I'm just back from two days with a hospital group's logistics manager. Porters there spend whole shifts walking medicines, blood and samples between pharmacy, laboratory and wards. They want a self-driving delivery robot with a locked cabinet of trays. With similar customers I expect 60 a year.

**Load.** Four carriers of 300 x 400 mm, 150 mm high, with up to 15 kg in one and 40 kg in all. Staff reach them from one side, and open doors may stand out 300 mm at most. Locked doors hold against a 200 N pull, also without power. A litre spilled inside must stay out of the electronics.

**Building.** At most 800 mm long, 650 mm wide and 1,750 mm high. It turns on the spot within an 850 mm circle. At most 130 kg empty, for the older lifts. It runs at 1.2 m/s or more, takes 1 in 12 ramps, and crosses 10 mm door sills from rest, fully laden. Floors are often damp from mopping.

**Duty.** 12 hours between charges; similar vehicles average 150 W. It must use the group's floor docks, which charge 25.6 V batteries at 18 A: a tongue 120 mm wide with two sprung poles 50 mm apart that press upward at 54 mm above the floor. Indoors, IP20, wiped daily with disinfectant.

**People.** Person detection to ISO 3691-4, performance level d. If it stops on a ward, one nurse must be able to push it aside. A technician must change a drive without taking the cabinet off.

**Money.** Works cost about €15,000 each, and no more than €40,000 of tooling for the whole product.

**Who makes it.** A mid-sized builder of special vehicles: machining, sheet metal, welding, printing, electronics and assembly in house. Regular suppliers do castings, mouldings, formed and laminated plastics, gears, profiles, springs, coatings and boards.

## Design

## What the corridor asks for

I design for 157 kg laden: 117 kg of robot, a cautious figure, and 40 kg of load. Three cases matter:

- **Ramp:** 157 x 9.81 / 12 = 128 N.
- **Sill:** a 75 mm castor meeting a 10 mm edge needs 0.93 of its load as thrust. I estimate 360 N for the front pair.
- **Stop:** laden, downhill, on the brakes alone.

## Choices that set the layout

| Question | Chosen | Rejected, and why |
|---|---|---|
| Where to drive | Two driven wheels at mid-length, four castors | Driven pair 150 mm from the rear of a 700 mm base: the front swings 550 mm out, a 1,100 mm circle |
| Wheel mounting | Sprung, 10 mm down and 15 mm up | Fixed: front castors on a sill lift the axle 10 x 224/444 = 5 mm, and the drive is lost |
| Torque | Small motor, 20:1 spur gears | Gearless hub motor: 22 N m a wheel on a sill, 15 times the 1.5 N m peak of the motor chosen |
| Doors | Two leaves, 233 mm beyond the side | One leaf: 478 mm |
| Cabinet frame | Bolted aluminium profile, 7.6 kg | Welded 30 x 30 x 2 steel tube, 12.2 kg, plus a jig |
| Shells | Vacuum-formed ABS | Injection moulding: I expect one head-sized mould to use up the tooling money |

The 19 kg battery lies between the chassis walls, 75 mm above the floor. Front castors swivel at 194 mm from the centre line and rear ones at 168 mm. Arches in the bumper let the front pair stand that far out.

## Keeping the tyres pressed down

Each drive slides on two 16 mm rods under two springs. These give 2 x 118 N; with the module's own weight each tyre presses with 320 N. At a friction of 0.6, both grip with 0.6 x 640, about 385 N. Shims of 1 to 4 mm set the load on a scale.

At full upward travel the tyre carries about 540 N, 74 mm outside the rods. That tilts the case with 40 N m, so the ball bushes are 70 mm long.

## Motor to tyre

Each wheel gets 0.75 x 20 x 0.94 = 14 N m rated and 28 N m peak. The ramp takes 6.4 N m. On a sill the front castors ask 18 N m and the rear ones, at an estimated 445 N, 22 N m, each for a few seconds. At 1.35 m/s the motor turns at 2,580 rpm.

The stages are 20:100 teeth at module 1.25 and 20:80 at module 1.5. Both have 75 mm centres, which puts the 86 mm motor above the 200 mm tyre with 7 mm between them. The outer wheel bearing carries 540 x 90.5/46.5 = 1,050 N, little for a 25 mm bore ball bearing.

## Stopping without pitching

Spring-applied brakes of 0.5 N m sit on the rotor shafts and give 213 N at the tyres. I estimate that 245 N would lift the rear castors, so a much stronger brake is no gain. Laden and downhill this leaves 213/157 - 0.82 = 0.54 m/s². The safety scanner therefore switches its field with speed, up to 2.2 m at 1.35 m/s.

Stop buttons, bumper switches and scanner run in two channels. Each has a force-guided relay, and either one cuts the drive and lets the brakes grip.

## A cabinet that locks and stays dry

Each leaf is a bonded box of 2 mm skin, two 20 mm tubes and a 1.5 mm lining. One latch near the top holds both leaves, so they must resist twist. The electric strike stays locked without power, and a key draws the bolt.

Tray rims slide in grooves 110 mm apart. A catch stops each tray at 220 mm, and lifting frees it. Liner and a 35 mm threshold are bonded to the floor and make a tub of about 4.2 litres. On a 1 in 12 ramp with one corner lowest it holds a wedge of 1.86 litres, less 0.74 for the floor plate that stands in it: 1.1 litres, where a 15 mm threshold would keep under 0.1. The trays are 80 mm deep, so the lowest clears the threshold by 6 mm. A gasketed floor plate closes the electronics bay below.

## What 60 a year and €40,000 decide

| Pieces | Material | Process, and what it asks |
|---|---|---|
| Outer covers, trays | ABS (rear base cover ABS V0) | Vacuum forming; covers 3 mm, drafted or open-sided |
| Face panes | PC | Vacuum forming |
| 44 bosses, cups and bezels | ABS | Printing; no tools |
| Chassis walls, floor, bulkhead, liner | 5052-H32 | Laser and bend |
| Castor outriggers | S355 | 5 mm plate, bent, zinc plated |
| Gear cases, lids | 6061-T6 | Milled; bearing seats bored in one set-up |
| Gears, countershafts | 16MnCr5 | Turned or hobbed, case-hardened |
| Wheel and motor shafts | 42CrMo4 | Turned, ground |
| Posts, rails | 6063-T6 | Sawn, drilled, tapped |
| Door skins | 5052-H32 | Rolled, flanged, powder coated |
| Tray walls | ABS | Routed from 15 mm plate |

Battery, scanner, lasers, frameless motors, brakes, encoders, wheels, castors, computers, screen, latch and strike are bought.

## Power and cables

12 h x 150 W = 1,800 Wh. A 25.6 V, 100 Ah battery suits the dock and holds 2,560 Wh, or 2,048 Wh once aged to 80%, where 72 Ah would leave 1,475 Wh. Its eight cells, each about 50 x 118 x 160 mm and 2 kg, pack into 150 x 320 x 168 mm between the hand recesses of its case, and leave 3 of the 19 kg for case and protection. Two copper contacts under the tail, 50 mm apart and 54 mm above the floor, have turned-up tips to lead the poles in.

Each drive has one cable with a slack loop, unplugged behind the side cover. A trunk cable and a network cable climb behind the liner. Everything fixed in the head's cap ends in one plug on a 600 mm loop, so the cap lifts off while connected.

## Building it and getting back in

1. Rivet the chassis; fit castors, contacts, scanner and bay deck.
2. Build the drives on the bench; hang each on three nuts and four screws.
3. Fit controller, top cover, battery and its door.
4. Bolt the cabinet frame down from below with eight M6 screws; add floor, liner, tray walls and roof.
5. Hang doors, then fit head, panels and trays.

Bosses are set on the frame first and the skins bonded to them there, so formed shells need not be accurate. The base's side, front and rear covers pull off magnets. A drive comes out sideways with the cabinet in place.

## Check against the brief

| Target | Verdict |
|---|---|
| Carriers 300 x 400 x 150 | Met, narrowly: flat tray floor 306 x 402 inside its rounded edges, at least 187 high |
| 15 kg a tray, 40 kg in all | To be tested |
| Length, width, height | Met: 700, 590, 1,550 mm, where 800, 650, 1,750 are allowed |
| 850 mm circle | Met: about 756 mm over the stop buttons |
| 130 kg | Met: specified at 107 kg, 117 kg in my sums |
| Reach from one side; doors out 300 mm | Met: all four trays draw out on the right; 233 mm |
| 200 N pull when locked | To be tested; one latch, at the top |
| Litre spill | Tub holds 4.2 litres when level and 1.1 on a 1 in 12 ramp with one corner lowest; sealing, and slopping in a stop, to be tested |
| 1.2 m/s; 1 in 12 | Met when dry: 1.35 m/s; 6.4 of 14 N m. Grip on a damp ramp: to be tested |
| 10 mm sill from rest | Dry: to be tested, 385 N of grip for 360 N at the front castors, an estimated 470 N for 445 N at the rear ones. Damp: missed; larger castors, and tyres that hold better in the wet, must be chosen by trial on a mopped floor; much stronger springs would lift castors in a stop or up a ramp |
| 12 h | To be tested: 2,560/150 = 17.1 h when new and 2,048/150 = 13.7 h with 80% of capacity left, if it draws the 150 W of similar vehicles |
| Dock | Met: contacts 50 mm apart at 54 mm, a 140 mm opening for the 120 mm tongue, and a 25.6 V battery that takes the 18 A through a 25 A fuse |
| IP20, disinfectant | To be tested |
| ISO 3691-4, level d | To be tested, also on damp floors; level d scanner ahead, two channels; missed behind, only sonars, at creep: the tail needs a switched bumper like the nose's, but removable, as the battery comes out there |
| Pushed by one nurse | With power on, holding either button beside the handholds frees both brakes; the push itself is to be tested. Missed when flat: each brake lever must be held; one sprung handle beside the handholds must draw both by cable |
| Drive change | Met: behind the side cover, two plugs, one cable tie, three nuts and four screws free a drive, and none of them holds the cabinet |
| €15,000; €40,000 tooling | Not costed; forming, printing, laser work and stock profile serve it, but parts, hours and forming tools must be priced before release |

Weak spots, of which I accept only the last:

- **Tipping:** the narrow stance lets an empty robot tip at about 107 x 9.81 x 0.16/1.4 = 120 N pushed sideways at 1.4 m. The larger castors must stand farther out, on a base up to 650 mm wide with its corners and their swivel inside the 850 mm circle, and a test with the push that the risk assessment sets must prove it.
- **Rocking:** drawing a full top tray can rock it slightly. This stays open: the wider stance must stop it, and be tried with that tray out.
- **Top cover:** it comes off only after the cabinet.

The model below still lacks four changes: the wider stance, the tail bumper, the brake handle, and the castors and tyres for the sill. I hold back its release for them.

design.py (build123d, millimetres) builds the pieces and their assembly, and ends with product, the parts list, where each made piece names the folder of its shop programs. Its other words: bodies: what moves as one, the first standing still; joins: how the copies of a body hold; joints: a tree, each at 0 in the pose drawn; stops: copies that meet at the end of a range; couples: gears, screws, belts and cables; followers: pushed along until they touch; rolls: how it runs on the floor; springs: their two ends; order: each copy with the way it comes from, and how far; show: about six seconds of the product at work; along: threaded on before the wire is fixed; bends: pressed aside as the other moves; carries: the load of its use; yearly: how many are made in a year; spec: the ratings, loads, sizes and flows of such a product; drives: what moves each axis; tools: tool points with their payload; harnesses: wires and cables with their ends, holds and runs, cut to length. Part 1 of 5:

FILE: design.py
"""Hospital courier robot: a locked tray cabinet on a two-wheel mobile base. It drives toward +y; the doors are on +x."""
import functools
import math

from build123d import *


# ---- Outer form. Covers and chassis have their origin on the floor, on the turning axis.
END_Y, END_R = 340, 400  # reach and radius of both ends
END_CENTRE = END_R - END_Y
BUMPER_Y, BUMPER_R = 360, 130  # the bumper stands proud of everything above it
HALF, CORNER_R = 250, 100  # cabinet: half width, corner radius
CORNER = (HALF - CORNER_R, math.sqrt((END_R - CORNER_R) ** 2 - (HALF - CORNER_R) ** 2) - END_CENTRE)
BASE_HALF, FACET_X, FACET_END, CREASE_R = 255, 195, (243, 190), 20  # base: bowed sides and slanted corner facets
SKIRT_Z, NOTCH_Z, BAND_Z, BASE_Z, SILL_Z, ROOF_Z, TOP_Z = 50, 68, 335, 390, 480, 1400, 1550
SKIN, DRAFT, BOND = 3, 3, 0.1  # formed wall, its draft, glue line
SEAM, BEZEL_SEAM = 1.5, 0.8
CAP_R, BAND_R, COLLAR_R, COLLAR_TUCK = 25, 7, 6, 15
PANEL_HALF, HATCH_HALF, BATTERY_COVER_HALF, NOTCH_HALF, NOTCH_R = 201, 162, 125, 92, 5
HATCH_Z = 399
FACE_W, FACE_H, FACE_Z = 240, 90, 1489
EYE_X, EYE_R, EYE_RISE = 75, 90, 3  # two round lenses in the pane: place, radius of their dome, height
FACE_T, FACE_LAP = 2, 7  # opal pane behind the window
GRIP_X, GRIP_Z, GRIP_W, GRIP_H = 120, 1057, 36, 122
GRIP_BACK = 283  # back of the handhold cups
RELEASE_X, RELEASE_Z = 70, 1120  # brake release buttons
KEYS_Z, KEYS_W, KEYS_H, KEY_PITCH = 455, 84, 30, 25  # off, on and reset buttons in the hatch
SONAR_Z, SONAR_D, SONAR_STEP = 367, 22, 8.7  # four ports, so many degrees apart
SONAR_BEZEL = (230, 30, 15)  # the oblong seam round them: width, height, radius
LASER_Z, LASER_TIP, HOOD_D = 1462, 295, 54
STOP_Z, STOP_ANGLE = 1458, -50
SCAN_Z, SLOT_H, SLOT_Y, LOW_WINDOW_HALF = 191, 38, 110, 100  # scan plane, the slot round the nose, and the low laser's notch
DISC_Z, DISC_D = 170, 160  # light discs
SCREEN_Z, READER_Z, CONSOLE_Y = 1250, 1150, 320  # screen and badge reader in a flat recess
CONSOLE_Z, CONSOLE_W, CONSOLE_H = 1215, 200, 210
BAY_OPENING, COLLAR_OPENING, SCREEN_WINDOW, READER_WINDOW, SOUND_SLOT = (444, 480, 60), (404, 540, 40), (158, 97, 4), (76, 40, 8), (7, 60, 3.5)  # width, height, radius
RELEASE_HOLE, STOP_HOLE = 19.25, 22.5  # panel holes of 19 and 22 mm buttons

# ---- Chassis
PLATE, PLATE_R, SHEET, BRACKET = 5, 8, 3, 2  # gauges, and the plate's bend radius
WALL_X, WALL_FOOT, WALL_REAR, WALL_FRONT = 94, 42, -312, 295  # outer face and edges of the two walls
BAY_X = WALL_X - PLATE
PAN_Z, PAN_REAR, PAN_FRONT = 75, -288, 322  # battery floor
BULKHEAD_Y = 130
BAY_Z = 354  # top of the bay deck
UNDER_BAY = BAY_Z - PLATE
BAR_Y, BAR_L, BAR_W, BAR_H = 215, 380, 20, 40  # load bars
BAR_BOLTS, BAR_DOWEL, BAR_WAYS, FLANGE_X = (-175, -150, 150, 175), 90, (-50, 50), 120  # the cabinet's bolts go in from below, behind the base's covers
DECK_BOLT_HOLE = 7
PAN_RIVETS = [(y, 55) for y in (-270, -210, -150, 150, 210, 270)]
BULKHEAD_RIVETS = [(BULKHEAD_Y + 19, z) for z in (110, 200, 290)]
FLANGE_SCREWS = (-290, -60, 60, 270)
CASTOR_H, CASTOR_D, CASTOR_W, TRAIL = 100, 75, 25, 20
REAR_CASTOR, FRONT_CASTOR = (168, -204), (194, 240)  # as far out as they can swivel: inside the skirt, and under the bumper's arches
OUTRIGGER_W, CASTOR_EAR, CASTOR_HOLE, STRIKE_TAB, TAB_RELIEF = 96, 24, 10.5, 28, 12
OUTRIGGER_IN = -REAR_CASTOR[1] - OUTRIGGER_W / 2  # the edge toward the drive module
ARCH_X, ARCH_Z = 170, CASTOR_D + 5
STRIKE_X, STRIKE_Y = 205, 318  # steel faces that the cover magnets cling to
OUTRIGGER_SCREWS, FRONT_OUTRIGGER_SCREWS = ([(y, z) for y in row for z in (128, 152)] for row in ((-25, 25), (174, 210, 246)))
SIDE_BOSS_Y, SIDE_BOSS_Z, END_BOSS_X, BOSS = 170, (126, 320), 55, 26
REAR_BOSS_Z, FRONT_BOSS_Z = (110, 290), (250, 318)
MAGNET_D, MAGNET_H = 20, 5
COVER_PEG, COVER_PEG_L, PEG_OFFSET = 6, 16, 18  # two pegs beside the upper magnets carry and place each cover
CLEAT_SCREWS = [(190, -8), (190, 8)]
SPEAKER_Z, SPEAKER_PITCH, SPEAKER_FEET = 287, 63, [(x, 300) for x in (-50, 50)]
SOUND_SLOTS = [13 * k for k in range(-2, 3)]
FLAP_T, FLAP_HALF, FLAP_PIVOT, FLAP_LOCK_Z, FLAP_PAD_Z = 2.5, BAY_X - 1, (-303, 58), 312, 190  # battery door
FLAP_CATCH, FLAP_NOTCH = (-301, 300), (140, 70)  # its catch magnets; width and top of its opening for the dock
BATTERY_W, BATTERY_L, BATTERY_H = 164, 428, 195
BATTERY_GRIP, BATTERY_GRIP_DEEP, BATTERY_BAR = (110, 104, 12), 35, 24  # a hand's room behind the bar, and as deep a grip in the far end
BATTERY_SOCKETS = [(x, -265) for x in (40, -40)]  # power, data
DOCK_Y, DOCK_H, CONTACT_X = -245, 14, 25  # charging contacts
DOCK_SCREWS, CONTACT_SCREWS, CONTACT_STUD = [(-52, 0), (52, 0)], (-18, 18), 48
CONTACT_T, CONTACT_TIP, CONTACT_RAMP = 4, 20, 30  # the turned-up tip leads the dock's sprung contact in
SCANNER_Y, LOW_LASER_Y = 275, 298
SCANNER_SCREWS, LOW_LASER_SCREWS = [(x, y) for x in (-35, 35) for y in (-42, -12)], [(-62, 0), (62, 0)]
SONAR_FACE, SONAR_DEEP, SONAR_FEET = END_R - 10, 16, [(-12, 11), (12, 11)]
BEZEL_FOOT, BEZEL_SCREWS = (22, -303), [(0, -323), (0, -310)]  # width and inner end of the foot between the sonars
GUIDE_Y, GUIDE_L, GUIDE_H, BUMPER_Z, BUMPER_GAP, BUMPER_TRAVEL = 272, 20, 90, 125, 30, 18
GUIDE_X, GUIDE_SCREWS, SWITCH_L = 145, (-18, 18), 45
BUMPER_PINS, BUMPER_SWITCHES = [(112, z) for z in (-35, 35)], [(130, z) for z in (-11, 11)]
GUIDE_LAND, GUIDE_SLOT, SPRING_POCKET = 4, (11, 9.2, 4.6), 16  # the pins float in short slots, so a bumper that is hit askew cannot wedge
TOP_POSTS = [(x, y) for x in (-70, 70) for y in (-255, 255)]
GROMMET_HOLE, GROMMET_BORE = 50, 42
BAY_GROMMETS, WALL_GROMMET = [(175, 0), (-175, 0), (0, -130), (0, 168)], (195, 275)
SILL_GROMMETS, ROOF_GROMMETS = [(-95, 288), (95, -288)], [(-90, 262), (90, 262)]

# ---- Drive module: origin on the wheel axis at the plate's face, z outward, y up
WHEEL_D, WHEEL_W, TRACK = 200, 50, 400
MODULE_T = 6
MODULE_X = WALL_X + MODULE_T
MODULE_STUDS = [(x, 222) for x in (-70, 0, 70)]
MODULE_SCREWS = [(x, y) for x in (-124, 124) for y in (-5, 35)]
SERVICE_PIN = (0, 182)  # a 6 mm pin here holds the wheel raised
DROOP, BUMP = 10, 15
PINION, FIRST_TEETH, FIRST_MODULE, OUTPUT_TEETH, OUTPUT_MODULE, BACKLASH = 20, 100, 1.25, 80, 1.5, 0.1  # 20 to 1
COUNTER_Y = OUTPUT_MODULE * (PINION + OUTPUT_TEETH) / 2
MOTOR_Y = COUNTER_Y + FIRST_MODULE * (PINION + FIRST_TEETH) / 2
CASE_BACK, CASE_FLOOR, CASE_RIM, LID_FACE, LID_BOSS, CASE_R, CASE_TOP_R = 3, 14, 50, 60, 72, 74, 45
CASE_ROOM, LID_BOSS_D = ((0, 63.5), (COUNTER_Y, 65.5), (MOTOR_Y, 17)), 60  # height and radius round each gear
OUTPUT_Z, OUTPUT_W, FIRST_Z, FIRST_W, PINION_W = 18, 16, 35, 12, 13
WEB_HOLE, WEB_R = 25, 35  # six lightening holes in each gear
LID_SCREWS = [(s * x, y) for s in (-1, 1) for x, y in ((48.5, -48.5), (66, 37), (53, 125))]
LID_DOWELS = [(67, 22), (-67, 52)]
ROD_X, ROD_Z, ROD_D, LUG_Y, LUG_L, LUG_W = 94, 26, 16, -29, 74, 38
BUSH_D, BUSH_L, SLEEVE_D, SLEEVE_BORE = 28, 70, 22, 16.25
# 118 N and 7.4 N/mm each: with their own weight the wheels press with 640 N and grip a dry floor with 385 N, where a 10 mm sill asks 360 N of the laden robot.
# With the wheels on the sill the grip is 470 N, and the rear castors ask 445 N. A push that lifts two castors meets 20 N more for each degree.
SPRING_WIRE, SPRING_D, SPRING_COILS, SPRING_FREE, SPRING_L = 3.5, 31, 10, 114, 98
SHIM = 2  # chosen 1 to 4 thick, so that each wheel shows 320 N on a scale
BLOCK_W, BLOCK_T, BLOCK_H, ROD_SEAT, BLOCK_SCREWS = 40, 16, 40, 12, (-13, 13)
BLOCK_FLOAT = 6  # screw holes with play: the blocks are tightened once the case has run along the rods
ROD_FOOT, ROD_HEAD = LUG_Y - DROOP, LUG_Y + LUG_L + SPRING_L + SHIM
ROD_L = ROD_HEAD - ROD_FOOT + 2 * ROD_SEAT - 0.5
HUB_Z, HUB_L = 78, 40
MOTOR_D, SPIGOT_D, MOTOR_BEARING_Z, STACK_Z, SHIELD_Z, HOUSING_END, BRAKE_Z = 86, 36, 53, 69, 88, 90, 97
STATOR_D, STATOR_BORE, STACK, WINDING, ROTOR_BORE, LEAD_X, LEAD_Z = 70, 51, 10, 5, 40, 51, 84.5
BRAKE_D, BRAKE_L, BRAKE_BORE, ENCODER_D, ENCODER_L = 46, 25, 6, 32, 10
LEVER_Z, LEVER_L, LEVER_SWING = 14, 62, 15  # the brake's hand release
LEVER_TAIL, LEVER_PEG, LEVER_SPRING = (13, -32), (4, 5), (7, 5.4, LEVER_Z - 2)  # its return spring: place, the pegs in it, and its sizes as fitted (18 long when free)
MOTOR_BOLTS = [(39 * math.cos(math.radians(a)), 39 * math.sin(math.radians(a))) for a in (45, 135, 225, 315)]
BRAKE_BOLTS = [(20 * math.cos(math.radians(a)), 20 * math.sin(math.radians(a))) for a in (60, 180, 300)]
TIE_X = 92  # cable tie on the motor's arm
TIGHT, PRESS, SLIP, GLUED, END_PLAY = 0.01, 0.02, 0.02, 0.03, 0.3  # journals, holes for m6 pins, keyed seats, bonded seats, axial play
BEARINGS = {"608": (8, 22, 7), "6001": (12, 28, 8), "6002": (15, 32, 9), "6005": (25, 47, 12)}
# Keys: width, length, shaft, depth in the shaft, middle along the shaft
KEYS = {"Output key": (6, 14, 18, 3.5, OUTPUT_Z + OUTPUT_W / 2), "Wheel key": (6, 28, 20, 3.5, HUB_Z + HUB_L / 2), "First gear key": (5, 10, 15, 3, FIRST_Z + FIRST_W / 2),
        "Pinion key": (3, 10, 10, 1.8, FIRST_Z + PINION_W / 2), "Brake key": (2, 6, BRAKE_BORE, 1.2, BRAKE_Z + 4)}
# Circlips: groove diameter, thickness, lower face
CLIPS = {"Output circlip": (17, 1.2, OUTPUT_Z - 1.25), "First gear circlip": (14.3, 1, FIRST_Z + FIRST_W + 0.05), "Pinion circlip": (9.6, 1, FIRST_Z - 1.05)}
# Shafts: where each starts, then diameter and end of each step
WHEEL_SHAFT = (5, (15 + TIGHT, CASE_FLOOR), (18 - SLIP, OUTPUT_Z + OUTPUT_W), (21, FIRST_Z + FIRST_W + 1), (30, CASE_RIM), (25 + TIGHT, HUB_Z), (20 - SLIP, HUB_Z + HUB_L - 1))
COUNTERSHAFT = (6, (12 + TIGHT, CASE_FLOOR), (16, OUTPUT_Z - 1), (OUTPUT_MODULE * (PINION + 2), FIRST_Z), (15 - SLIP, CASE_RIM), (12 + TIGHT, CASE_RIM + 8))
MOTOR_SHAFT = (32, (10 - SLIP, FIRST_Z + PINION_W), (12 + TIGHT, MOTOR_BEARING_Z + 8), (16, STACK_Z - 4), (44, STACK_Z - 2), (ROTOR_BORE - 0.04, STACK_Z + STACK + 2),
               (12, SHIELD_Z), (8 + TIGHT / 2, BRAKE_Z - 1), (BRAKE_BORE - GLUED, BRAKE_Z + BRAKE_L + 8))

# ---- Stopping
# The brakes give 213 N at the tyres, where 245 N would lift the rear castors. The worst stop is laden, down the ramp, on the brakes alone.
BRAKE_TORQUE, RATIO, EFFICIENCY = 0.5, FIRST_TEETH * OUTPUT_TEETH / PINION ** 2, 0.94
LADEN_KG, DOWNHILL = 157, 9.81 / 12  # the pull of a 1 in 12 ramp, m/s2
SLOWING = 2 * BRAKE_TORQUE * RATIO / EFFICIENCY / (WHEEL_D / 2000) / LADEN_KG - DOWNHILL
SCANNER_LAG, BRAKE_LAG, CREEP = 0.08, 0.03, 0.07  # seconds, seconds, m/s


def stopping(speed):
    """Metres from the opening of the stop chain to rest, in the worst stop."""
    fastest = speed + DOWNHILL * BRAKE_LAG
    return fastest * BRAKE_LAG + fastest ** 2 / (2 * SLOWING)


# Metres of protective field ahead of the bumper at each speed, with a tenth and 0.1 m to spare: 0.3, 0.6, 1.3 and 2.2
FIELDS = {speed: math.ceil(11 * (speed * SCANNER_LAG + stopping(speed)) + 1) / 10 for speed in (0.3, 0.6, 1, 1.35)}

# ---- Cabinet
DECK_Z, DECK_T = BAY_Z + BAR_H, 8
POST_X, POST_Y, PROFILE, SLOT_LIP = 155, 245, 30, 2.2
RAIL_WASHER = 4  # thick enough to bridge the slot
POST_Z, FLOOR_Z, HEAD_Z = DECK_Z + DECK_T, SILL_Z - 1, ROOF_Z + PLATE
POSTS = [(x, y) for x in (-POST_X, POST_X) for y in (-POST_Y, POST_Y)]
POST_IN, POST_OUT = POST_Y - PROFILE / 2, POST_Y + PROFILE / 2
LONG_RAIL_Z = (FLOOR_Z - PLATE - PROFILE / 2, ROOF_Z - PROFILE / 2)
SHORT_RAIL_Z = tuple(z - PROFILE for z in LONG_RAIL_Z)
PLATE_SCREWS = [(x, y) for x in (-POST_X, POST_X) for y in (-205, 205)]
FLOOR_PLATE, FLOOR_WINDOW = (330, 390, 10), (294, 354, 12)  # width, length, radius
FLOOR_SCREWS = [(x, y) for x in (-POST_X, 0, POST_X) for y in (-185, 0, 185) if x or y]
GASKET_T, GASKET_FITTED, SEAL_WASHER = 3, 2, 1
THRESHOLD_W, THRESHOLD_H = 10, 35  # keeps a litre in on a 1 in 12 ramp, whichever way the robot stands
COLLAR_SCREWS = [(x, y) for x in (-100, 100) for y in (-295, 295)] + [(-214, 0), (214, 0)]
TRAY_W, TRAY_L, TRAY_H, TRAY_RIM = 346, 442, 80, 9  # clears 300 x 400, and the threshold by 6
TRAY_OUT, EAR_L, EAR_W = 220, 20, 4  # an ear on each rim ends the travel
LINER_T, RUNNER_T, RUNNER_W, RUNNER_TOP = 1, 15, 340, 1365
GROOVE_H, GROOVE_DEEP, GROOVE_PITCH = 6.5, 8, 110
GROOVES = [600 + GROOVE_PITCH * k for k in range(7)]
TRAY_Y, TRAY_Z = -0.8, GROOVES[::2]  # the detent presses the tray toward the rear wall
CATCH_L, CATCH_H = 10, 2.5  # the ear meets this step at the groove's mouth, and is lifted over it
RECESS, RECESS_DEEP = (326, 70, 9), 10  # they lighten the wall between the grooves, and take its screws
RECESS_Y = POST_IN - LINER_T - RUNNER_T + RECESS_DEEP
PANEL_Z, RUNNER_Z, SHELL_Z = (550, 965, 1320), (760, 1120), (600, 935, 1280)
DETENT_X, DETENT_Z, DETENT_T, DETENT_H, DETENT_RISE, DETENT_SCREW = -104, 10, 0.8, 24, 5, -58  # one to a tray, which leaves it at about 10 N
DOOR_T, DOOR_H, LINING_T, RIB_T = 2, 918, 1.5, 12
DOOR_WRAP = 53  # degrees round the corner, up to the hinge gap
STILE, STILE_WALL, STILE_Y = 20, 1.5, (-18, -188)  # they close each leaf to a box
DOOR_IN = HALF - DOOR_T - STILE - 2 * BOND
HINGE, DOOR_SWING, PEG_R, PEG_ANGLE, DOOR_PIN = (212, -258), 110, 30, 185, 8
PEG = (HINGE[0] + PEG_R * math.cos(math.radians(PEG_ANGLE)), HINGE[1] + PEG_R * math.sin(math.radians(PEG_ANGLE)))
PIN_PLATE_T, PIN_PLATE_W, DOOR_PIN_L, RIB_BORES = 6, 16, 26, (8.03, 8.3)  # pin and peg slide through the rib
PIN_SCREW = ((HINGE[0] + PEG[0]) / 2, (HINGE[1] + PEG[1]) / 2)
RIB_SCREWS, PULL_Y, PULL_W, PULL_H = (-35, -125, -215), -62, 28, 110
LATCH_Y, LATCH_Z, KEEPER, CYLINDER_D = -70, 1350, (205, 1389), 16
BUFFER_D, BUFFER_H, BUFFER_Y = 15, 8, 107  # the leaves shut against these
BUFFERS = [(DOOR_IN - LINING_T - BUFFER_D / 2, y) for y in (-BUFFER_Y, BUFFER_Y)]
LATCH_SCREWS, STRIKE_SCREWS = (-20, 20), [(190, LATCH_Y - 17), (190, LATCH_Y + 17)]
REED_X, REED_Y, LEAD_BUSH_D = 211, 165, 13
DOOR_MAGNET_Y = REED_Y - 12  # the pole faces one end of the reed, so that its flux runs along the blades
LEAD_HOLES = [(181, LATCH_Y), (REED_X, -REED_Y), (REED_X, REED_Y)]
KEYS_Y, KEYS_FEET, HATCH_MAGNET_X = 312, [(x, -294) for x in (-55, 55)], 60
CONSOLE_DEEP, CONSOLE_FEET = 28, (1135, 1275)
SCREEN_SCREWS, READER_SCREWS = [(x, z) for x in (-37.5, 37.5) for z in (-37.5, 37.5)], [(-30, 0), (30, 0)]  # VESA 75
CAP_PILLAR_D = 30
CAP_SCREWS = [(x, y) for x in (-120, 120) for y in (-200, 200)]  # reached through the doors
LASER_BACK, LASER_SCREWS, BRIDGE_SCREWS = 195, [(-20, 0), (20, 0)], [(-122, 0), (122, 0)]
BRIDGE_RISE = 80  # the roof's wiring passes under the lasers' bridge
LAMP_Y, LAMP_FEET = 292, [(-35, -308), (35, -308)]

# ---- Boards and computers: size, place, screw pattern
PCB, STANDOFF, LAMP_STANDOFF = 1.6, 12, 8
CORE_SIZE, AMPLIFIER_SIZE, CABINET_SIZE, LAMP_SIZE, DISC_BOARD_D = (180, 150), (80, 110), (140, 100), (210, 70), 130
CORE_AT, AMPLIFIER_AT, CABINET_AT = (0, 15), (142, -105), (0, 120)
DISC_X, DISC_SCREWS = 238, [(x, y) for x in (-25, 25) for y in (-25, 25)]
NAV_SIZE, NAV_AT, HMI_SIZE, HMI_AT = (90, 110, 36), (-135, -135), (130, 90, 36), (0, -185)
NAV_SCREWS = [(-33, -40), (-33, 20), (-7, -40), (-7, 0)]  # in its base, reached from below behind the side cover
SPACER = STANDOFF - PLATE  # under the amplifiers' outer edges, which lie beneath the sill: these too are undone from below
AERIALS = [(-150, -130), (150, -130)]

PITCH = {3: 0.5, 4: 0.7, 5: 0.8, 6: 1, 8: 1.25, 10: 1.5}
CLEAR = {3: 3.4, 4: 4.5, 5: 5.5, 6: 6.6, 8: 9, 10: 11}
CLINCH = {4: (5.4, 7.9, 2), 5: (6.4, 8.7, 2), 6: (8.7, 11, 4)}  # hole, body, height
RIVET_HOLE, STANDOFF_D = 5, 4.2
X, Y, Z = Vector(1, 0, 0), Vector(0, 1, 0), Vector(0, 0, 1)
FAR = 2000


# ---- Features that many pieces share

def level(z):
    return Plane.XY.offset(z)


def side(x):
    """Sketch plane with y across and z up."""
    return Plane.YZ.offset(x)


def end(y):
    """Sketch plane with x across and z up; it faces the rear."""
    return Plane.XZ.offset(-y)


def block(x0, x1, y0, y1, z0, z1, mode=Mode.ADD):
    with Locations((x0, y0, z0)):
        Box(x1 - x0, y1 - y0, z1 - z0, align=Align.MIN, mode=mode)


def rounds(plane, points, d, start, stop, mode=Mode.ADD):
    with BuildSketch(plane.offset(start)) as circles:
        with Locations(*points):
            Circle(d / 2)
    extrude(circles.sketch, stop - start, mode=mode)


def disc(d, z0, z1, mode=Mode.ADD):
    rounds(Plane.XY, [(0, 0)], d, z0, z1, mode)


def holes(plane, points, d, start=-FAR, stop=FAR):
    rounds(plane, points, d, start, stop, Mode.SUBTRACT)


def tapped(plane, points, d, depth):
    """Blind threads; a negative depth goes against the plane's normal."""
    holes(plane, points, d, 0, depth)
    holes(plane, points, round(d - PITCH[d], 1), 0, depth + math.copysign(3 * PITCH[d], depth))


def countersunk(plane, points, d):
    """For ISO 10642 heads, which come in along the plane's normal."""
    holes(plane, points, CLEAR[d])
    with Locations(*[plane.location * Pos(*p) for p in points]):
        Cone(1.12 * d, CLEAR[d] / 2, 1.12 * d - CLEAR[d] / 2, align=(Align.CENTER, Align.CENTER, Align.MIN), mode=Mode.SUBTRACT)


def pads(plane, points, w, h, r, start, stop, mode=Mode.ADD):
    with BuildSketch(plane.offset(start)) as outline:
        with Locations(*points):
            if 2 * r < min(w, h):
                RectangleRounded(w, h, r)
            else:
                SlotOverall(max(w, h), min(w, h), rotation=90 * (h > w))
    extrude(outline.sketch, stop - start, mode=mode)


def windows(plane, points, w, h, r, start=-FAR, stop=FAR):
    pads(plane, points, w, h, r, start, stop, Mode.SUBTRACT)


def prism(plane, corners, start, stop, mode=Mode.ADD):
    with BuildSketch(plane.offset(start)) as outline:
        Polygon(*corners, align=None)
    extrude(outline.sketch, stop - start, dir=plane.z_dir, mode=mode)


def turned(profile, mode=Mode.ADD):
    """Revolves (radius, z) corners about z."""
    with BuildSketch(Plane.XZ) as half:
        Polygon(*profile, align=None)
    revolve(half.sketch, Axis.Z, mode=mode)


def stepped(start, *steps, edge=0.4):
    """The outline of a shaft, with a lead-in on each shoulder."""
    radii, outline = [0, *(d / 2 for d, _ in steps), 0], [(0, start)]
    for k, (_, stop) in enumerate(steps, 1):
        r = radii[k]
        outline += [(r - edge, start), (r, start + edge)] if r > radii[k - 1] + edge else [(r, start)]
        outline += [(r, stop - edge), (r - edge, stop)] if r > radii[k + 1] + edge else [(r, stop)]
        start = stop
    return [*outline, (0, start)]


def seat(at, d, mouth, floor, lead=0.5):
    """A bore along z with a lead-in at its mouth."""
    holes(Plane.XY, [at], d, mouth, floor)
    with Locations(Location((*at, mouth), (180 * (floor < mouth), 0, 0))):
        Cone(d / 2 + lead, d / 2, lead, align=(Align.CENTER, Align.CENTER, Align.MIN), mode=Mode.SUBTRACT)


def folded(plane, path, t, start, stop, r=None):
    """Bent sheet: path follows one face, the metal lies on its left, r is the inside radius."""
    r, path = r or t, [Vector(*p) for p in path]
    lefts = [Z.cross(b - a).normalized() for a, b in zip(path, path[1:])]
    back = [p + (a + b) * (t / (1 + a.dot(b))) for p, a, b in zip(path, lefts[:1] + lefts, lefts + lefts[-1:])]
    with BuildSketch(plane.offset(start)) as section:
        Polygon(*[(p.X, p.Y) for p in path + back[::-1]], align=None)
        for p, q, a, b in zip(path[1:], back[1:], lefts, lefts[1:]):
            outside, inside = (p, q) if a.cross(b).Z > 0 else (q, p)
            fillet(section.vertices().sort_by_distance(inside)[0], r)
            fillet(section.vertices().sort_by_distance(outside)[0], r + t)
    extrude(section.sketch, stop - start, dir=plane.z_dir)


def corners(size, at=(0, 0), inset=5):
    return [(at[0] + a * (size[0] / 2 - inset), at[1] + b * (size[1] / 2 - inset)) for a in (-1, 1) for b in (-1, 1)]


def feet(size, at=(0, 0)):
    """Screws through a computer's two flanges."""
    return corners((size[0] - 30, size[1] + 12), at, 0)


def shifted(points, x, y):
    return [(u + x, v + y) for u, v in points]


def swung(points, angle):
    return [tuple(Vector(*p).rotate(Axis.Z, angle))[:2] for p in points]


def lean(height):
    return height * math.tan(math.radians(DRAFT))


CORE_HOLES = corners(CORE_SIZE) + [(0, s * (CORE_SIZE[1] / 2 - 5)) for s in (-1, 1)] + [(s * (CORE_SIZE[0] / 2 - 5), 0) for s in (-1, 1)]
AMPLIFIER_HOLES = corners(AMPLIFIER_SIZE, AMPLIFIER_AT)
BAY_STANDOFFS = shifted(CORE_HOLES, *CORE_AT) + [p for a in (0, 180) for p in swung(AMPLIFIER_HOLES[:2], a)]
BAY_SPACERS = [p for a in (0, 180) for p in swung(AMPLIFIER_HOLES[2:], a)]
SONAR_SCREWS = [p for a in (-SONAR_STEP, SONAR_STEP) for p in shifted(swung(shifted(SONAR_FEET, 0, -SONAR_FACE), a), 0, END_CENTRE)]
CLEAT_HOLES = [p for a in (0, 180) for y in (-SIDE_BOSS_Y, SIDE_BOSS_Y) for p in swung(shifted(CLEAT_SCREWS, 0, y), a)]
SPEAKER_SCREWS = corners((SPEAKER_PITCH, SPEAKER_PITCH), (0, SPEAKER_Z), 0)
BLOCK_HOLES = [(x + dx, y) for x in (-ROD_X, ROD_X) for y in (ROD_FOOT - BLOCK_T / 2, ROD_HEAD + BLOCK_T / 2) for dx in BLOCK_SCREWS]
DECK_DOWELS = [(BAR_DOWEL, BAR_Y), (-BAR_DOWEL, -BAR_Y)]
DECK_BOLTS = [(x, y) for x in BAR_BOLTS for y in (-BAR_Y, BAR_Y)]


# ---- The skin: solid bodies, each also set in by a wall, from which all covers are cut

def end_arcs(inset):
    with BuildSketch(mode=Mode.PRIVATE) as lens:
        for y, mode in ((END_CENTRE, Mode.ADD), (-END_CENTRE, Mode.INTERSECT)):
            with Locations((0, y)):
                Circle(END_R - inset, mode=mode)
    return lens.sketch


def cabinet_plan(inset, z):
    with BuildSketch(level(z)) as plan:
        add(end_arcs(inset))
        Rectangle(2 * (HALF - inset), FAR, mode=Mode.INTERSECT)
        fillet(plan.vertices(), CORNER_R - inset)
    return plan.sketch


def base_plan(inset, z):
    nose, flank = Vector(FACET_X, math.sqrt(END_R ** 2 - FACET_X ** 2) - END_CENTRE), Vector(*FACET_END)
    bow = (flank.Y ** 2 + (BASE_HALF - flank.X) ** 2) / (2 * (BASE_HALF - flank.X))
    normal = (nose - flank).cross(Z).normalized()
    reach = normal.dot(flank) - inset
    with BuildSketch(level(z)) as plan:
        add(end_arcs(inset))
        Polygon((reach / normal.X, 0), (0, reach / normal.Y), (-reach / normal.X, 0), (0, -reach / normal.Y), align=None, mode=Mode.INTERSECT)
        for s in (-1, 1):
            with Locations(Location((s * (BASE_HALF - bow), 0), 90)):
                Circle(bow - inset, mode=Mode.INTERSECT)
        fillet(plan.vertices(), CREASE_R - inset)
    return plan.sketch


@functools.cache
def base_body(inset):
    with BuildPart() as body:
        extrude(base_plan(inset, 0), BASE_Z)
    return body.part


@functools.cache
def bumper_body(inset):
    with BuildPart() as body:
        with BuildSketch() as plan:
            Circle(BUMPER_Y - inset)
            Rectangle(2 * (BASE_HALF - inset), FAR, mode=Mode.INTERSECT)
            fillet(plan.vertices(), BUMPER_R - inset)
        extrude(amount=BASE_Z)
    return body.part


@functools.cache
def band_body(inset, past=0):
    with BuildPart() as body:
        loft([base_plan(inset + lean(z - BAND_Z), z) for z in (BAND_Z - past, BASE_Z - inset)])
        fillet(body.edges().group_by(Axis.Z)[-1], BAND_R - inset)
    return body.part


COLLAR_FOOT, COLLAR_TOP = DECK_Z - SKIN, SILL_Z - SEAM


def collar_plan(inset, z):
    return cabinet_plan(inset + COLLAR_TUCK * (COLLAR_TOP - z) / (COLLAR_TOP - COLLAR_FOOT), z)


@functools.cache
def collar_body(inset, past=0):
    with BuildPart() as body:
        loft([collar_plan(inset, z) for z in (COLLAR_FOOT + inset, COLLAR_TOP + past)])
        fillet(body.edges().group_by(Axis.Z)[0], COLLAR_R - inset)
    return body.part


@functools.cache
def cabinet_body(inset):
    with BuildPart() as body:
        extrude(cabinet_plan(inset, BASE_Z), TOP_Z - BASE_Z)
        grown = 2 * inset * math.tan(math.radians(22.5))
        for depth in (0, 30):  # the console's recess, with flanks at 45 degrees
            with BuildSketch(end(CONSOLE_Y - inset + depth)):
                with Locations((0, CONSOLE_Z)):
                    RectangleRounded(CONSOLE_W + grown + 2 * depth, CONSOLE_H + grown + 2 * depth, 12 + grown / 2 + depth)
        loft(mode=Mode.SUBTRACT)
        fillet([e for e in body.edges(Select.LAST) if e.center().Y > CONSOLE_Y - inset + 0.1 and abs(e.center().Z - CONSOLE_Z) < CONSOLE_H], 6 - inset)
    return body.part


@functools.cache
def head_body(inset, past=0):
    with BuildPart() as body:
        loft([cabinet_plan(inset + lean(z - ROOF_Z), z) for z in (ROOF_Z + 1 - past, TOP_Z - inset)])
        fillet(body.edges().group_by(Axis.Z)[-1], CAP_R - inset)
    return body.part


def skirt_notch(half):
    rise = NOTCH_Z - SKIRT_Z + 20
    return [(-half - rise * 0.7, NOTCH_Z - rise), (half + rise * 0.7, NOTCH_Z - rise), (half, NOTCH_Z), (-half, NOTCH_Z)]


def cut_skirt(half):
    with BuildSketch(Plane.XZ) as notch:
        Polygon(*skirt_notch(half), align=None)
        fillet(notch.vertices(), NOTCH_R)
    extrude(notch.sketch, FAR, both=True, mode=Mode.SUBTRACT)


def base_cover(*limits, body=base_body):
    add(body(0))
    add(body(SKIN), mode=Mode.SUBTRACT)
    block(*limits, mode=Mode.INTERSECT)


def cabinet_cover(*limits):
    add(cabinet_body(0))
    add(cabinet_body(SKIN), mode=Mode.SUBTRACT)
    block(*limits, SILL_Z, ROOF_Z - SEAM, mode=Mode.INTERSECT)


# ---- Covers

def make_right_cover():
    with BuildPart() as cover:
        base_cover(BATTERY_COVER_HALF + SEAM, FAR, -FAR, FACET_END[1], SKIRT_Z, BAND_Z - SEAM)
        holes(Plane.YZ, [(0, DISC_Z)], DISC_D)
        windows(Plane.YZ, [(SLOT_Y + 50, SCAN_Z)], 100, SLOT_H, 8)
    return cover.part


def make_left_cover():
    with BuildPart() as cover:
        mirror(make_right_cover(), Plane.YZ)
    return cover.part


def make_battery_cover():
    with BuildPart() as cover:
        base_cover(-BATTERY_COVER_HALF, BATTERY_COVER_HALF, -FAR, 0, SKIRT_Z, BAND_Z - SEAM)
        cut_skirt(NOTCH_HALF)
    return cover.part


def make_front_cover():
    with BuildPart() as cover:
        base_cover(-FAR, FAR, FACET_END[1] + SEAM, FAR, SCAN_Z + SLOT_H / 2, BAND_Z - SEAM)
        windows(Plane.XZ, [(x, SPEAKER_Z) for x in SOUND_SLOTS], *SOUND_SLOT)
    return cover.part


def castor_arch(s):
    """The front castor's wheel swivels through this, at any stroke of the bumper."""
    low, outside = SKIRT_Z - 20, BASE_HALF + 20
    return [(s * x, z) for x, z in ((ARCH_X - 0.4 * (ARCH_Z - low), low), (outside, low), (outside, ARCH_Z), (ARCH_X, ARCH_Z))][::s]


def make_bumper():
    with BuildPart() as bumper:
        base_cover(-FAR, FAR, FACET_END[1] + BUMPER_TRAVEL + SEAM, FAR, SKIRT_Z, SCAN_Z - SLOT_H / 2, body=bumper_body)
        cut_skirt(LOW_WINDOW_HALF)  # the low laser looks out here
        with BuildSketch(Plane.XZ) as arches:
            for s in (-1, 1):
                Polygon(*castor_arch(s), align=None)
            fillet(arches.vertices(), NOTCH_R)
        extrude(arches.sketch, FAR, both=True, mode=Mode.SUBTRACT)
    return bumper.part


SONAR_PORTS = [Plane((0, END_CENTRE, SONAR_Z), x_dir=Z, z_dir=(-Y).rotate(Axis.Z, SONAR_STEP * (k - 1.5))) for k in range(4)]
RELEASE_AXES = [Plane((0, END_CENTRE, RELEASE_Z), x_dir=Z, z_dir=(x, -math.sqrt(END_R ** 2 - x ** 2), 0)).offset(END_R) for x in (-RELEASE_X, RELEASE_X)]
STOP_WAY = X.rotate(Axis.Z, STOP_ANGLE)
STOP_AXIS = Plane(Vector(CORNER[0], -CORNER[1], STOP_Z) + STOP_WAY * (CORNER_R - lean(STOP_Z - ROOF_Z)), x_dir=Z.cross(STOP_WAY), z_dir=STOP_WAY + Z * lean(1))
STOP_AXES = [STOP_AXIS, Plane(Rot(0, 0, 180) * STOP_AXIS.location)]  # the second is on the opposite corner


def make_top_cover():
    with BuildPart() as cover:
        add(band_body(0))
        add(band_body(SKIN, 1), mode=Mode.SUBTRACT)
        windows(Plane.XY, [(0, 0)], *BAY_OPENING)  # payload bay
        holes(Plane.XY, COLLAR_SCREWS[:4], 12)
        holes(Plane.XY, TOP_POSTS, 5.5)
        windows(Plane.XZ, [(0, SONAR_Z)], *SONAR_BEZEL, 0, FAR)
    return cover.part


def make_sonar_bezel():
    """Lies flush in the top cover. Its screws and the sonars' are reached through the battery door, and all three draw out to the rear."""
    (w, h, _), (foot_w, foot_end) = SONAR_BEZEL, BEZEL_FOOT
    with BuildPart() as bezel:
        pads(Plane.XZ, [(0, SONAR_Z)], w - 2 * BEZEL_SEAM, h - 2 * BEZEL_SEAM, h / 2, 0, FAR)
        add(band_body(SKIN + 2, 1), mode=Mode.SUBTRACT)
        block(-foot_w / 2, foot_w / 2, -END_Y, foot_end, BAY_Z, SONAR_Z + h / 2 - BEZEL_SEAM)
        trim_to(band_body(0), 0)
        for port in SONAR_PORTS:
            windows(port, [(0, 0)], SONAR_D, SONAR_D, 8, SONAR_FACE, FAR)
        holes(level(BAY_Z), BEZEL_SCREWS, 5, 0, 10)
    return bezel.part


def make_collar():
    with BuildPart() as collar:
        add(collar_body(0))
        add(collar_body(SKIN, 1), mode=Mode.SUBTRACT)
        windows(Plane.XY, [(0, 0)], *COLLAR_OPENING)
        windows(Plane.XZ, [(0, HATCH_Z - SEAM + 50)], 2 * (HATCH_HALF + SEAM), 100, 3.5, 0, FAR)
        holes(Plane.XY, COLLAR_SCREWS, 5.5)
    return collar.part


def make_hatch():
    with BuildPart() as hatch:
        add(collar_body(0))
        add(collar_body(SKIN, 1), mode=Mode.SUBTRACT)
        block(-HATCH_HALF, HATCH_HALF, -FAR, 0, HATCH_Z, FAR, Mode.INTERSECT)
        windows(Plane.XZ, [(0, KEYS_Z)], KEYS_W, KEYS_H, KEYS_H / 2)
    return hatch.part


def make_rear_panel():
    with BuildPart() as panel:
        cabinet_cover(-PANEL_HALF, PANEL_HALF, -FAR, 0)
        windows(Plane.XZ, [(-GRIP_X, GRIP_Z), (GRIP_X, GRIP_Z)], GRIP_W, GRIP_H, 8)
        for axis in RELEASE_AXES:
            holes(axis, [(0, 0)], RELEASE_HOLE, -10, 10)
    return panel.part


def make_front_panel():
    with BuildPart() as panel:
        cabinet_cover(-PANEL_HALF, PANEL_HALF, 0, FAR)
        windows(Plane.XZ, [(0, SCREEN_Z)], *SCREEN_WINDOW)
        windows(Plane.XZ, [(0, READER_Z)], *READER_WINDOW)
    return panel.part


def make_side_shell():
    with BuildPart() as shell:
        cabinet_cover(-FAR, -PANEL_HALF - SEAM, -FAR, FAR)
    return shell.part


def make_head_cap():
    with BuildPart() as cap:
        add(head_body(0))
        add(head_body(SKIN, 1), mode=Mode.SUBTRACT)
        windows(Plane.XZ, [(0, FACE_Z)], FACE_W, FACE_H, FACE_H / 2)
        holes(Plane.YZ, [(0, LASER_Z)], HOOD_D + 2)
        for axis in STOP_AXES:
            holes(axis, [(0, 0)], STOP_HOLE, -10, 10)
    return cap.part


@functools.cache
def face_body(inset, past=0):
    """The pane's form, with its two lenses."""
    ring = END_R - SKIN - BOND - lean(FACE_Z - ROOF_Z)
    with BuildPart() as body:
        add(head_body(SKIN + BOND + inset, past))
        for x in (-EYE_X, EYE_X):
            out = Vector(x, -math.sqrt(ring ** 2 - x ** 2))
            eye = Plane(Vector(0, END_CENTRE, FACE_Z) + out, Z.cross(out), out / ring + Z * lean(1))
            with Locations(eye.offset(EYE_RISE - inset)):
                Sphere(EYE_R - inset, 70, 90, align=(Align.CENTER, Align.CENTER, Align.MAX))
    return body.part


def make_face_panel():
    with BuildPart() as panel:
        add(face_body(0))
        add(face_body(FACE_T, 1), mode=Mode.SUBTRACT)
        block(-FACE_W / 2 - FACE_LAP, FACE_W / 2 + FACE_LAP, -FAR, 0, FACE_Z - FACE_H / 2 - FACE_LAP, FACE_Z + FACE_H / 2 + FACE_LAP, Mode.INTERSECT)
    return panel.part


# ---- Fittings that are bonded inside the covers; each is trimmed to the skin

def trim_to(body, z):
    add(body.moved(Pos(0, 0, -z)), mode=Mode.INTERSECT)


def make_side_boss():
    with BuildPart() as boss:
        pads(Plane.YZ, [(SIDE_BOSS_Y - COVER_PEG, 0)], BOSS + 2 * COVER_PEG, BOSS, 3, STRIKE_X, END_R)
        trim_to(base_body(SKIN + BOND), DISC_Z)
        holes(side(STRIKE_X), [(SIDE_BOSS_Y, 0)], MAGNET_D + 0.2, 0, MAGNET_H)
        holes(side(STRIKE_X), [(SIDE_BOSS_Y - PEG_OFFSET, 0)], COVER_PEG + 0.2, 0, COVER_PEG_L / 2)
    return boss.part


def make_end_boss():
    with BuildPart() as boss:
        pads(Plane.XZ, [(END_BOSS_X + COVER_PEG, 0)], BOSS + 2 * COVER_PEG, BOSS, 3, STRIKE_Y, END_R)
        trim_to(base_body(SKIN + BOND), DISC_Z)
        holes(end(-STRIKE_Y), [(END_BOSS_X, 0)], MAGNET_D + 0.2, 0, MAGNET_H)
        holes(end(-STRIKE_Y), [(END_BOSS_X + PEG_OFFSET, 0)], COVER_PEG + 0.2, 0, COVER_PEG_L / 2)
    return boss.part


def make_panel_boss():
    with BuildPart() as boss:
        pads(Plane.XZ, [(POST_X, 0)], BOSS, BOSS, 3, POST_OUT, END_R)
        trim_to(cabinet_body(SKIN + BOND), SILL_Z)
        holes(end(-POST_OUT), [(POST_X, 0)], 6, 0, 12)
    return boss.part


def make_shell_boss():
    face = -POST_X - PROFILE / 2
    with BuildPart() as boss:
        pads(Plane.YZ, [(POST_Y, 0)], BOSS, BOSS, 3, -END_R, face)
        trim_to(cabinet_body(SKIN + BOND), SILL_Z)
        holes(side(face), [(POST_Y, 0)], 6, 0, -12)
    return boss.part


CAP_PILLAR_L, CAP_PILLAR_HOLE = TOP_Z - SKIN - BOND - HEAD_Z, (6, 12)


def make_cap_pillar():
    d, depth = CAP_PILLAR_HOLE
    with BuildPart() as pillar:
        turned([(0, depth + 0.3 * d), (d / 2, depth), (d / 2, 0), (CAP_PILLAR_D / 2, 0), (CAP_PILLAR_D / 2, CAP_PILLAR_L), (0, CAP_PILLAR_L)])
    return pillar.part


def make_handhold():
    with BuildPart() as cup:
        pads(Plane.XZ, [(GRIP_X, 0)], GRIP_W + 20, GRIP_H + 16, 8, GRIP_BACK, END_R)
        trim_to(cabinet_body(SKIN + BOND), GRIP_Z)
        windows(side(GRIP_X), [(-GRIP_BACK - SKIN - 50, 0)], 100, GRIP_H + 2, 36, -GRIP_W / 2 - 3, GRIP_W / 2 + 3)  # scoop
    return cup.part


def make_hatch_bezel():
    with BuildPart() as bezel:
        pads(Plane.XZ, [(0, 0)], 2 * HATCH_MAGNET_X + BOSS, KEYS_H + 6, 3, KEYS_Y, END_R)
        trim_to(collar_body(SKIN + BOND), KEYS_Z)
        windows(Plane.XZ, [(0, 0)], KEYS_W, KEYS_H, KEYS_H / 2)
        holes(end(-KEYS_Y), [(-HATCH_MAGNET_X, 0), (HATCH_MAGNET_X, 0)], MAGNET_D + 0.2, 0, MAGNET_H)
    return bezel.part


def make_disc_holder():
    lens = BASE_HALF - SKIN - DISC_X
    with BuildPart() as holder:
        disc(DISC_D + 16, 0, 20)
        add(base_body(SKIN + BOND).moved(Plane((DISC_X, 0, DISC_Z), Y, X).location.inverse()), mode=Mode.INTERSECT)
        disc(DISC_D - 1, 0, lens)
        disc(DISC_D - 9, 2, lens, Mode.SUBTRACT)
        rounds(Plane.XY, DISC_SCREWS, 8, 2, 5)
        holes(Plane.XY, DISC_SCREWS, 4)
        block(-10, 10, DISC_BOARD_D / 2, DISC_D, 0, 11.6, Mode.SUBTRACT)  # the lead leaves upward
    return holder.part


def make_disc_lens():
    with BuildPart() as lens:
        disc(DISC_D - 1, 0, SKIN)
    return lens.part


def make_bumper_block():
    face = GUIDE_Y + GUIDE_L + BUMPER_GAP
    with BuildPart() as carrier:
        block(WALL_X + 8, GUIDE_X, face, BUMPER_Y, -GUIDE_H / 2, GUIDE_H / 2)
        block(GUIDE_X - 6, GUIDE_X, face - BUMPER_GAP + BUMPER_TRAVEL, face, -GUIDE_H / 2, GUIDE_H / 2)  # stop rib
        trim_to(bumper_body(SKIN + BOND), BUMPER_Z)
        holes(end(face), BUMPER_PINS, 7, 0, -13)
    return carrier.part


# ---- Chassis
# All cut edges, here and below, are deburred

def make_right_wall():
    with BuildPart() as wall:
        folded(Plane.XZ, [(WALL_X, WALL_FOOT), (WALL_X, UNDER_BAY - PLATE), (FLANGE_X + 12, UNDER_BAY - PLATE)], PLATE, -WALL_FRONT, -WALL_REAR, PLATE_R)
        windows(Plane.YZ, [(WALL_FRONT, SCAN_Z)], 180, SLOT_H, 8)  # the scanner's fan passes here
        holes(Plane.YZ, PAN_RIVETS + BULKHEAD_RIVETS, RIVET_HOLE + 0.1)
        holes(Plane.YZ, shifted(MODULE_STUDS, 0, WHEEL_D / 2), 6)
        holes(Plane.YZ, shifted(MODULE_SCREWS, 0, WHEEL_D / 2), CLINCH[6][0])
        holes(Plane.YZ, shifted([SERVICE_PIN], 0, WHEEL_D / 2 + BUMP), 14)
        holes(Plane.YZ, shifted(OUTRIGGER_SCREWS, REAR_CASTOR[1], 0) + FRONT_OUTRIGGER_SCREWS, CLEAR[5])
        holes(Plane.YZ, shifted(BLOCK_HOLES, 0, WHEEL_D / 2), 12)  # room for the heads of the rod blocks' screws
        holes(Plane.YZ, [(GUIDE_Y + GUIDE_L / 2, BUMPER_Z + z) for z in GUIDE_SCREWS], CLEAR[5])
        holes(Plane.YZ, [FLAP_PIVOT], 6.3)
        holes(Plane.YZ, [FLAP_CATCH], 10.2)
        holes(Plane.YZ, [WALL_GROMMET], GROMMET_HOLE)
        holes(Plane.XY, [(FLANGE_X, y) for y in FLANGE_SCREWS], 6)
        holes(Plane.XY, [(FLANGE_X, -BAR_Y), (FLANGE_X, BAR_Y)], 7)
    return wall.part


def make_left_wall():
    with BuildPart() as wall:
        mirror(make_right_wall(), Plane.YZ)
    return wall.part


def make_floor_pan():
    with BuildPart() as pan:
        folded(Plane.XZ, [(BAY_X, WALL_FOOT), (BAY_X, PAN_Z), (-BAY_X, PAN_Z), (-BAY_X, WALL_FOOT)], SHEET, -PAN_FRONT, -PAN_REAR, 4)
        holes(Plane.YZ, PAN_RIVETS, RIVET_HOLE)
        holes(Plane.XY, shifted(DOCK_SCREWS, 0, DOCK_Y) + shifted(LOW_LASER_SCREWS, 0, LOW_LASER_Y), CLINCH[4][0])
        holes(Plane.XY, shifted(SCANNER_SCREWS, 0, SCANNER_Y), CLEAR[5])
        holes(Plane.XY, BAY_GROMMETS[-1:], GROMMET_HOLE)
    return pan.part


def make_bulkhead():
    with BuildPart() as bulkhead:
        folded(Plane.XY, [(-BAY_X, BULKHEAD_Y + 30), (-BAY_X, BULKHEAD_Y), (BAY_X, BULKHEAD_Y), (BAY_X, BULKHEAD_Y + 30)], SHEET, PAN_Z + 5, UNDER_BAY - 15, 4)
        holes(Plane.YZ, BULKHEAD_RIVETS, RIVET_HOLE)
    return bulkhead.part


def make_bay_deck():
    with BuildPart() as deck:
        extrude(base_plan(8, 0), PLATE)
        holes(Plane.XY, [(x, y) for x in (-FLANGE_X, FLANGE_X) for y in FLANGE_SCREWS], 5)
        holes(Plane.XY, [(x, y) for x in (-FLANGE_X, FLANGE_X) for y in (-BAR_Y, BAR_Y)], CLEAR[6])
        holes(Plane.XY, DECK_BOLTS, DECK_BOLT_HOLE)
        holes(Plane.XY, TOP_POSTS + CLEAT_HOLES + SPEAKER_FEET, 4)
        holes(Plane.XY, SONAR_SCREWS + BEZEL_SCREWS + shifted(NAV_SCREWS, *NAV_AT), CLEAR[4])
        holes(Plane.XY, BAY_SPACERS, CLEAR[3])
        holes(Plane.XY, BAY_STANDOFFS, STANDOFF_D)
        holes(Plane.XY, BAY_GROMMETS, GROMMET_HOLE)
        windows(Plane.XY, [(10, 22 - STRIKE_Y)], 48, 5, 2.5)  # the battery door's cam turns up into this
    return deck.part

def make_load_bar():
    with BuildPart() as bar:
        block(-BAR_L / 2, BAR_L / 2, -BAR_W / 2, BAR_W / 2, 0, BAR_H)
        tapped(Plane.XY, [(-FLANGE_X, 0), (FLANGE_X, 0)], 6, 14)
        holes(Plane.XY, [(x, 0) for x in BAR_BOLTS], DECK_BOLT_HOLE)
        holes(level(BAR_H), [(BAR_DOWEL, 0)], 6 - PRESS)
        holes(Plane.XZ, [(x, BAR_H / 2) for x in BAR_WAYS], 22)
    return bar.part


OUTRIGGER_PATH = [(WALL_X, CASTOR_H + 64), (WALL_X, CASTOR_H), (STRIKE_X, CASTOR_H), (STRIKE_X, CASTOR_H + 40)]


def make_outrigger():
    with BuildPart() as outrigger:
        folded(Plane.XZ, OUTRIGGER_PATH, PLATE, -OUTRIGGER_W / 2, OUTRIGGER_W / 2, PLATE_R)
        holes(side(WALL_X), OUTRIGGER_SCREWS, 5, 0, PLATE)
        holes(Plane.XY, [(REAR_CASTOR[0], 0)], CASTOR_HOLE)
    return outrigger.part


def make_right_front_outrigger():
    """Its ear reaches out past the tab that the side cover's magnet clings to."""
    (x, y), tab_end, root = FRONT_CASTOR, OUTRIGGER_IN + STRIKE_TAB, STRIKE_X - 2 * PLATE - PLATE_R
    with BuildPart() as outrigger:
        folded(Plane.XZ, [*OUTRIGGER_PATH[:2], (x + CASTOR_EAR, CASTOR_H)], PLATE, -y - CASTOR_EAR, -tab_end, PLATE_R)
        folded(Plane.XZ, OUTRIGGER_PATH, PLATE, -tab_end, -OUTRIGGER_IN, PLATE_R)
        windows(Plane.XY, [(root + 25, tab_end + TAB_RELIEF / 2)], 50 + TAB_RELIEF, TAB_RELIEF, TAB_RELIEF / 2)
        fillet(outrigger.edges().filter_by(Axis.Z).group_by(Axis.X)[-1], CASTOR_EAR)
        holes(side(WALL_X), FRONT_OUTRIGGER_SCREWS, 5, 0, PLATE)
        holes(Plane.XY, [FRONT_CASTOR], CASTOR_HOLE)
    return outrigger.part


def make_left_front_outrigger():
    with BuildPart() as outrigger:
        mirror(make_right_front_outrigger(), Plane.YZ)
    return outrigger.part


def make_cover_cleat():
    with BuildPart() as cleat:
        folded(Plane.XZ, [(STRIKE_X, -44), (STRIKE_X, 0), (CLEAT_SCREWS[0][0] - 8, 0)], BRACKET, -26, 26)
        holes(Plane.XY, CLEAT_SCREWS, CLEAR[4])
        holes(Plane.YZ, [(y, SIDE_BOSS_Z[1] - UNDER_BAY) for y in (-PEG_OFFSET, PEG_OFFSET)], CLEAR[COVER_PEG])
    return cleat.part


def end_peg_holes(z):
    holes(Plane.XZ, [(s * (END_BOSS_X + PEG_OFFSET), z) for s in (-1, 1)], CLEAR[COVER_PEG])


def make_speaker_bracket():
    with BuildPart() as bracket:
        folded(Plane.YZ, [(STRIKE_Y, FRONT_BOSS_Z[0] - 15), (STRIKE_Y, UNDER_BAY), (STRIKE_Y - 27, UNDER_BAY)], BRACKET, -84, 84)
        end_peg_holes(FRONT_BOSS_Z[1])
        holes(Plane.XY, SPEAKER_FEET, CLEAR[4])
        holes(Plane.XZ, [(0, SPEAKER_Z)], 73)
        holes(Plane.XZ, SPEAKER_SCREWS, CLINCH[4][0])
    return bracket.part


def make_battery_door():
    y, z = FLAP_PIVOT
    heel = z - (PAN_REAR - y)  # it meets the end of the floor pan when the door lies level
    with BuildPart() as door:
        folded(Plane.XY, [(-FLAP_HALF, 24 - STRIKE_Y), (-FLAP_HALF, -STRIKE_Y), (FLAP_HALF, -STRIKE_Y), (FLAP_HALF, 24 - STRIKE_Y)], FLAP_T, heel, BAND_Z - 3)
        prism(Plane.YZ, [(y - 6, heel), (y + 12, heel), (y + 12, heel + 9)], -BAY_X, BAY_X, Mode.SUBTRACT)
        windows(Plane.XZ, [(0, 0)], FLAP_NOTCH[0], 2 * FLAP_NOTCH[1], NOTCH_R)  # the dock's tongue passes here
        end_peg_holes(REAR_BOSS_Z[1])
        holes(Plane.YZ, [FLAP_PIVOT], 5)
        with BuildSketch(end(-STRIKE_Y)):  # the lock's barrel has two flats
            with Locations((0, FLAP_LOCK_Z)):
                Circle(9.6)
                Rectangle(16.2, 20, mode=Mode.INTERSECT)
        extrude(amount=-FLAP_T, mode=Mode.SUBTRACT)
    return door.part


def make_contact_block():
    with BuildPart() as insulator:
        pads(Plane.XY, [(0, 0)], 124, 60, 6, -DOCK_H, 0)
        holes(Plane.XY, DOCK_SCREWS, CLEAR[4])
        holes(Plane.XY, [(x, y) for x in (-CONTACT_X, CONTACT_X) for y in CONTACT_SCREWS], 4)
    return insulator.part


def make_charging_contact():
    knee = -34
    with BuildPart() as contact:
        folded(Plane.YZ, [*shifted(swung([(-CONTACT_TIP, 0)], -CONTACT_RAMP), knee, 0), (knee, 0), (CONTACT_STUD + 10, 0)], CONTACT_T, -14, 14)
        countersunk(Plane.XY, [(0, y) for y in CONTACT_SCREWS], 4)
        holes(Plane.XY, [(0, CONTACT_STUD)], 4)
    return contact.part


def make_bumper_guide():
    with BuildPart() as guide:
        block(WALL_X, GUIDE_X, 0, GUIDE_L, -GUIDE_H / 2, GUIDE_H / 2)
        windows(Plane.XZ, BUMPER_PINS, *GUIDE_SLOT)
        holes(end(GUIDE_LAND), BUMPER_PINS, SPRING_POCKET, 0, -GUIDE_L)
        holes(Plane.XZ, BUMPER_SWITCHES, 10)
        tapped(side(WALL_X), [(GUIDE_L / 2, z) for z in GUIDE_SCREWS], 5, 14)
    return guide.part


BUMPER_SPRING = {"wire": 0.9, "outer": 12.5, "active_coils": 12, "free_length": 62, "fitted_length": GUIDE_L - GUIDE_LAND + BUMPER_GAP}  # 6 to 12 N each


def tube(outer, inner, length):
    with BuildPart() as sleeve:
        disc(outer, 0, length)
        disc(inner, 0, length, Mode.SUBTRACT)
    return sleeve.part


def make_bumper_spring():
    return tube(BUMPER_SPRING["outer"], BUMPER_SPRING["outer"] - 2 * BUMPER_SPRING["wire"], BUMPER_SPRING["fitted_length"])


# ---- Drive module

def make_module_plate():
    with BuildPart() as plate:
        pads(Plane.XY, [(0, 87)], 270, 290, 8, -MODULE_T, 0)
        windows(Plane.XY, [(0, 70)], 110, 180, 20)
        holes(Plane.XY, MODULE_STUDS + MODULE_SCREWS, CLEAR[6])
        holes(Plane.XY, shifted([SERVICE_PIN], 0, BUMP), 6.2)
        holes(Plane.XY, BLOCK_HOLES, BLOCK_FLOAT)
    return plate.part


def make_rod_block():
    with BuildPart() as holder:
        block(-BLOCK_W / 2, BLOCK_W / 2, -ROD_Z, BLOCK_H - ROD_Z, -BLOCK_T, 0)
        seat((0, 0), ROD_D + 0.03, 0, -ROD_SEAT)
        tapped(end(-ROD_Z), [(x, -BLOCK_T / 2) for x in BLOCK_SCREWS], 5, -12)
    return holder.part


def make_guide_rod():
    with BuildPart() as rod:
        turned(stepped(0, (ROD_D, ROD_L), edge=0.3))
    return rod.part


def make_stop_sleeve():
    return tube(SLEEVE_D, SLEEVE_BORE, SPRING_L - BUMP)


def make_suspension_spring():
    return tube(SPRING_D, SPRING_D - 2 * SPRING_WIRE, SPRING_L)


def case_outline(z):
    slope = math.asin((CASE_R - CASE_TOP_R) / (MOTOR_Y - COUNTER_Y))
    flank = [(r * math.cos(slope), y + r * math.sin(slope)) for r, y in ((CASE_R, COUNTER_Y), (CASE_TOP_R, MOTOR_Y))]
    with BuildSketch(level(z)) as outline:
        with Locations((0, COUNTER_Y / 2)):
            SlotCenterToCenter(COUNTER_Y, 2 * CASE_R, rotation=90)
        with Locations((0, MOTOR_Y)):
            Circle(CASE_TOP_R)
        Polygon(*flank, *[(-x, y) for x, y in flank[::-1]], align=None)
    return outline.sketch


CASE_SEATS = [((0, 0), "6002"), ((0, COUNTER_Y), "6001")]
LID_SEATS = [((0, 0), "6005"), ((0, COUNTER_Y), "6001")]
SEAL = (25, 40, 7)


def make_gear_case():
    rods = [(-ROD_X, ROD_Z), (ROD_X, ROD_Z)]
    with BuildPart() as case:
        with BuildSketch(level(CASE_BACK)) as outline:
            add(case_outline(0))
            with Locations((0, LUG_Y + LUG_L / 2)):
                RectangleRounded(2 * ROD_X + LUG_W, LUG_L, 2)
            fillet([v for v in outline.vertices() if abs(v.X) < CASE_R + 1 and min(abs(v.Y - LUG_Y), abs(v.Y - LUG_Y - LUG_L)) < 0.01 and v.Y < 0], 8.5)
            with Locations(*[(s * (CASE_R + 4), LUG_Y + LUG_L + 4) for s in (-1, 1)]):  # the cutter's corner above each lug
                Rectangle(8, 8)
            with Locations(*[(s * (CASE_R + 8), LUG_Y + LUG_L + 8) for s in (-1, 1)]):
                Circle(8, mode=Mode.SUBTRACT)
        extrude(amount=CASE_RIM - CASE_BACK)
        with BuildSketch(level(CASE_FLOOR)) as room:
            for y, r in CASE_ROOM:
                with Locations(Location((0, y), 90 if y == 0 else -90)):
                    Circle(r)
            fillet(room.vertices(), 4)
        extrude(amount=CASE_RIM, mode=Mode.SUBTRACT)
        for at, size in CASE_SEATS:
            _, outer, width = BEARINGS[size]
            seat(at, outer + GLUED, CASE_FLOOR, CASE_FLOOR - width)
            holes(level(CASE_FLOOR - width), [at], outer - 5, 0, -0.5)  # clears the inner ring
        tapped(level(CASE_RIM), LID_SCREWS, 5, -12)
        holes(level(CASE_RIM), LID_DOWELS, 5 - PRESS, 0, -10)
        holes(level(CASE_RIM), LID_DOWELS, 4.8, 0, -11)
        holes(level(CASE_BACK), [SERVICE_PIN], 6.2, 0, 6)
        holes(end(LUG_Y), rods, BUSH_D + GLUED, 10, -BUSH_L)
        holes(end(LUG_Y), rods, ROD_D + 1, 0, -LUG_L)
    return case.part
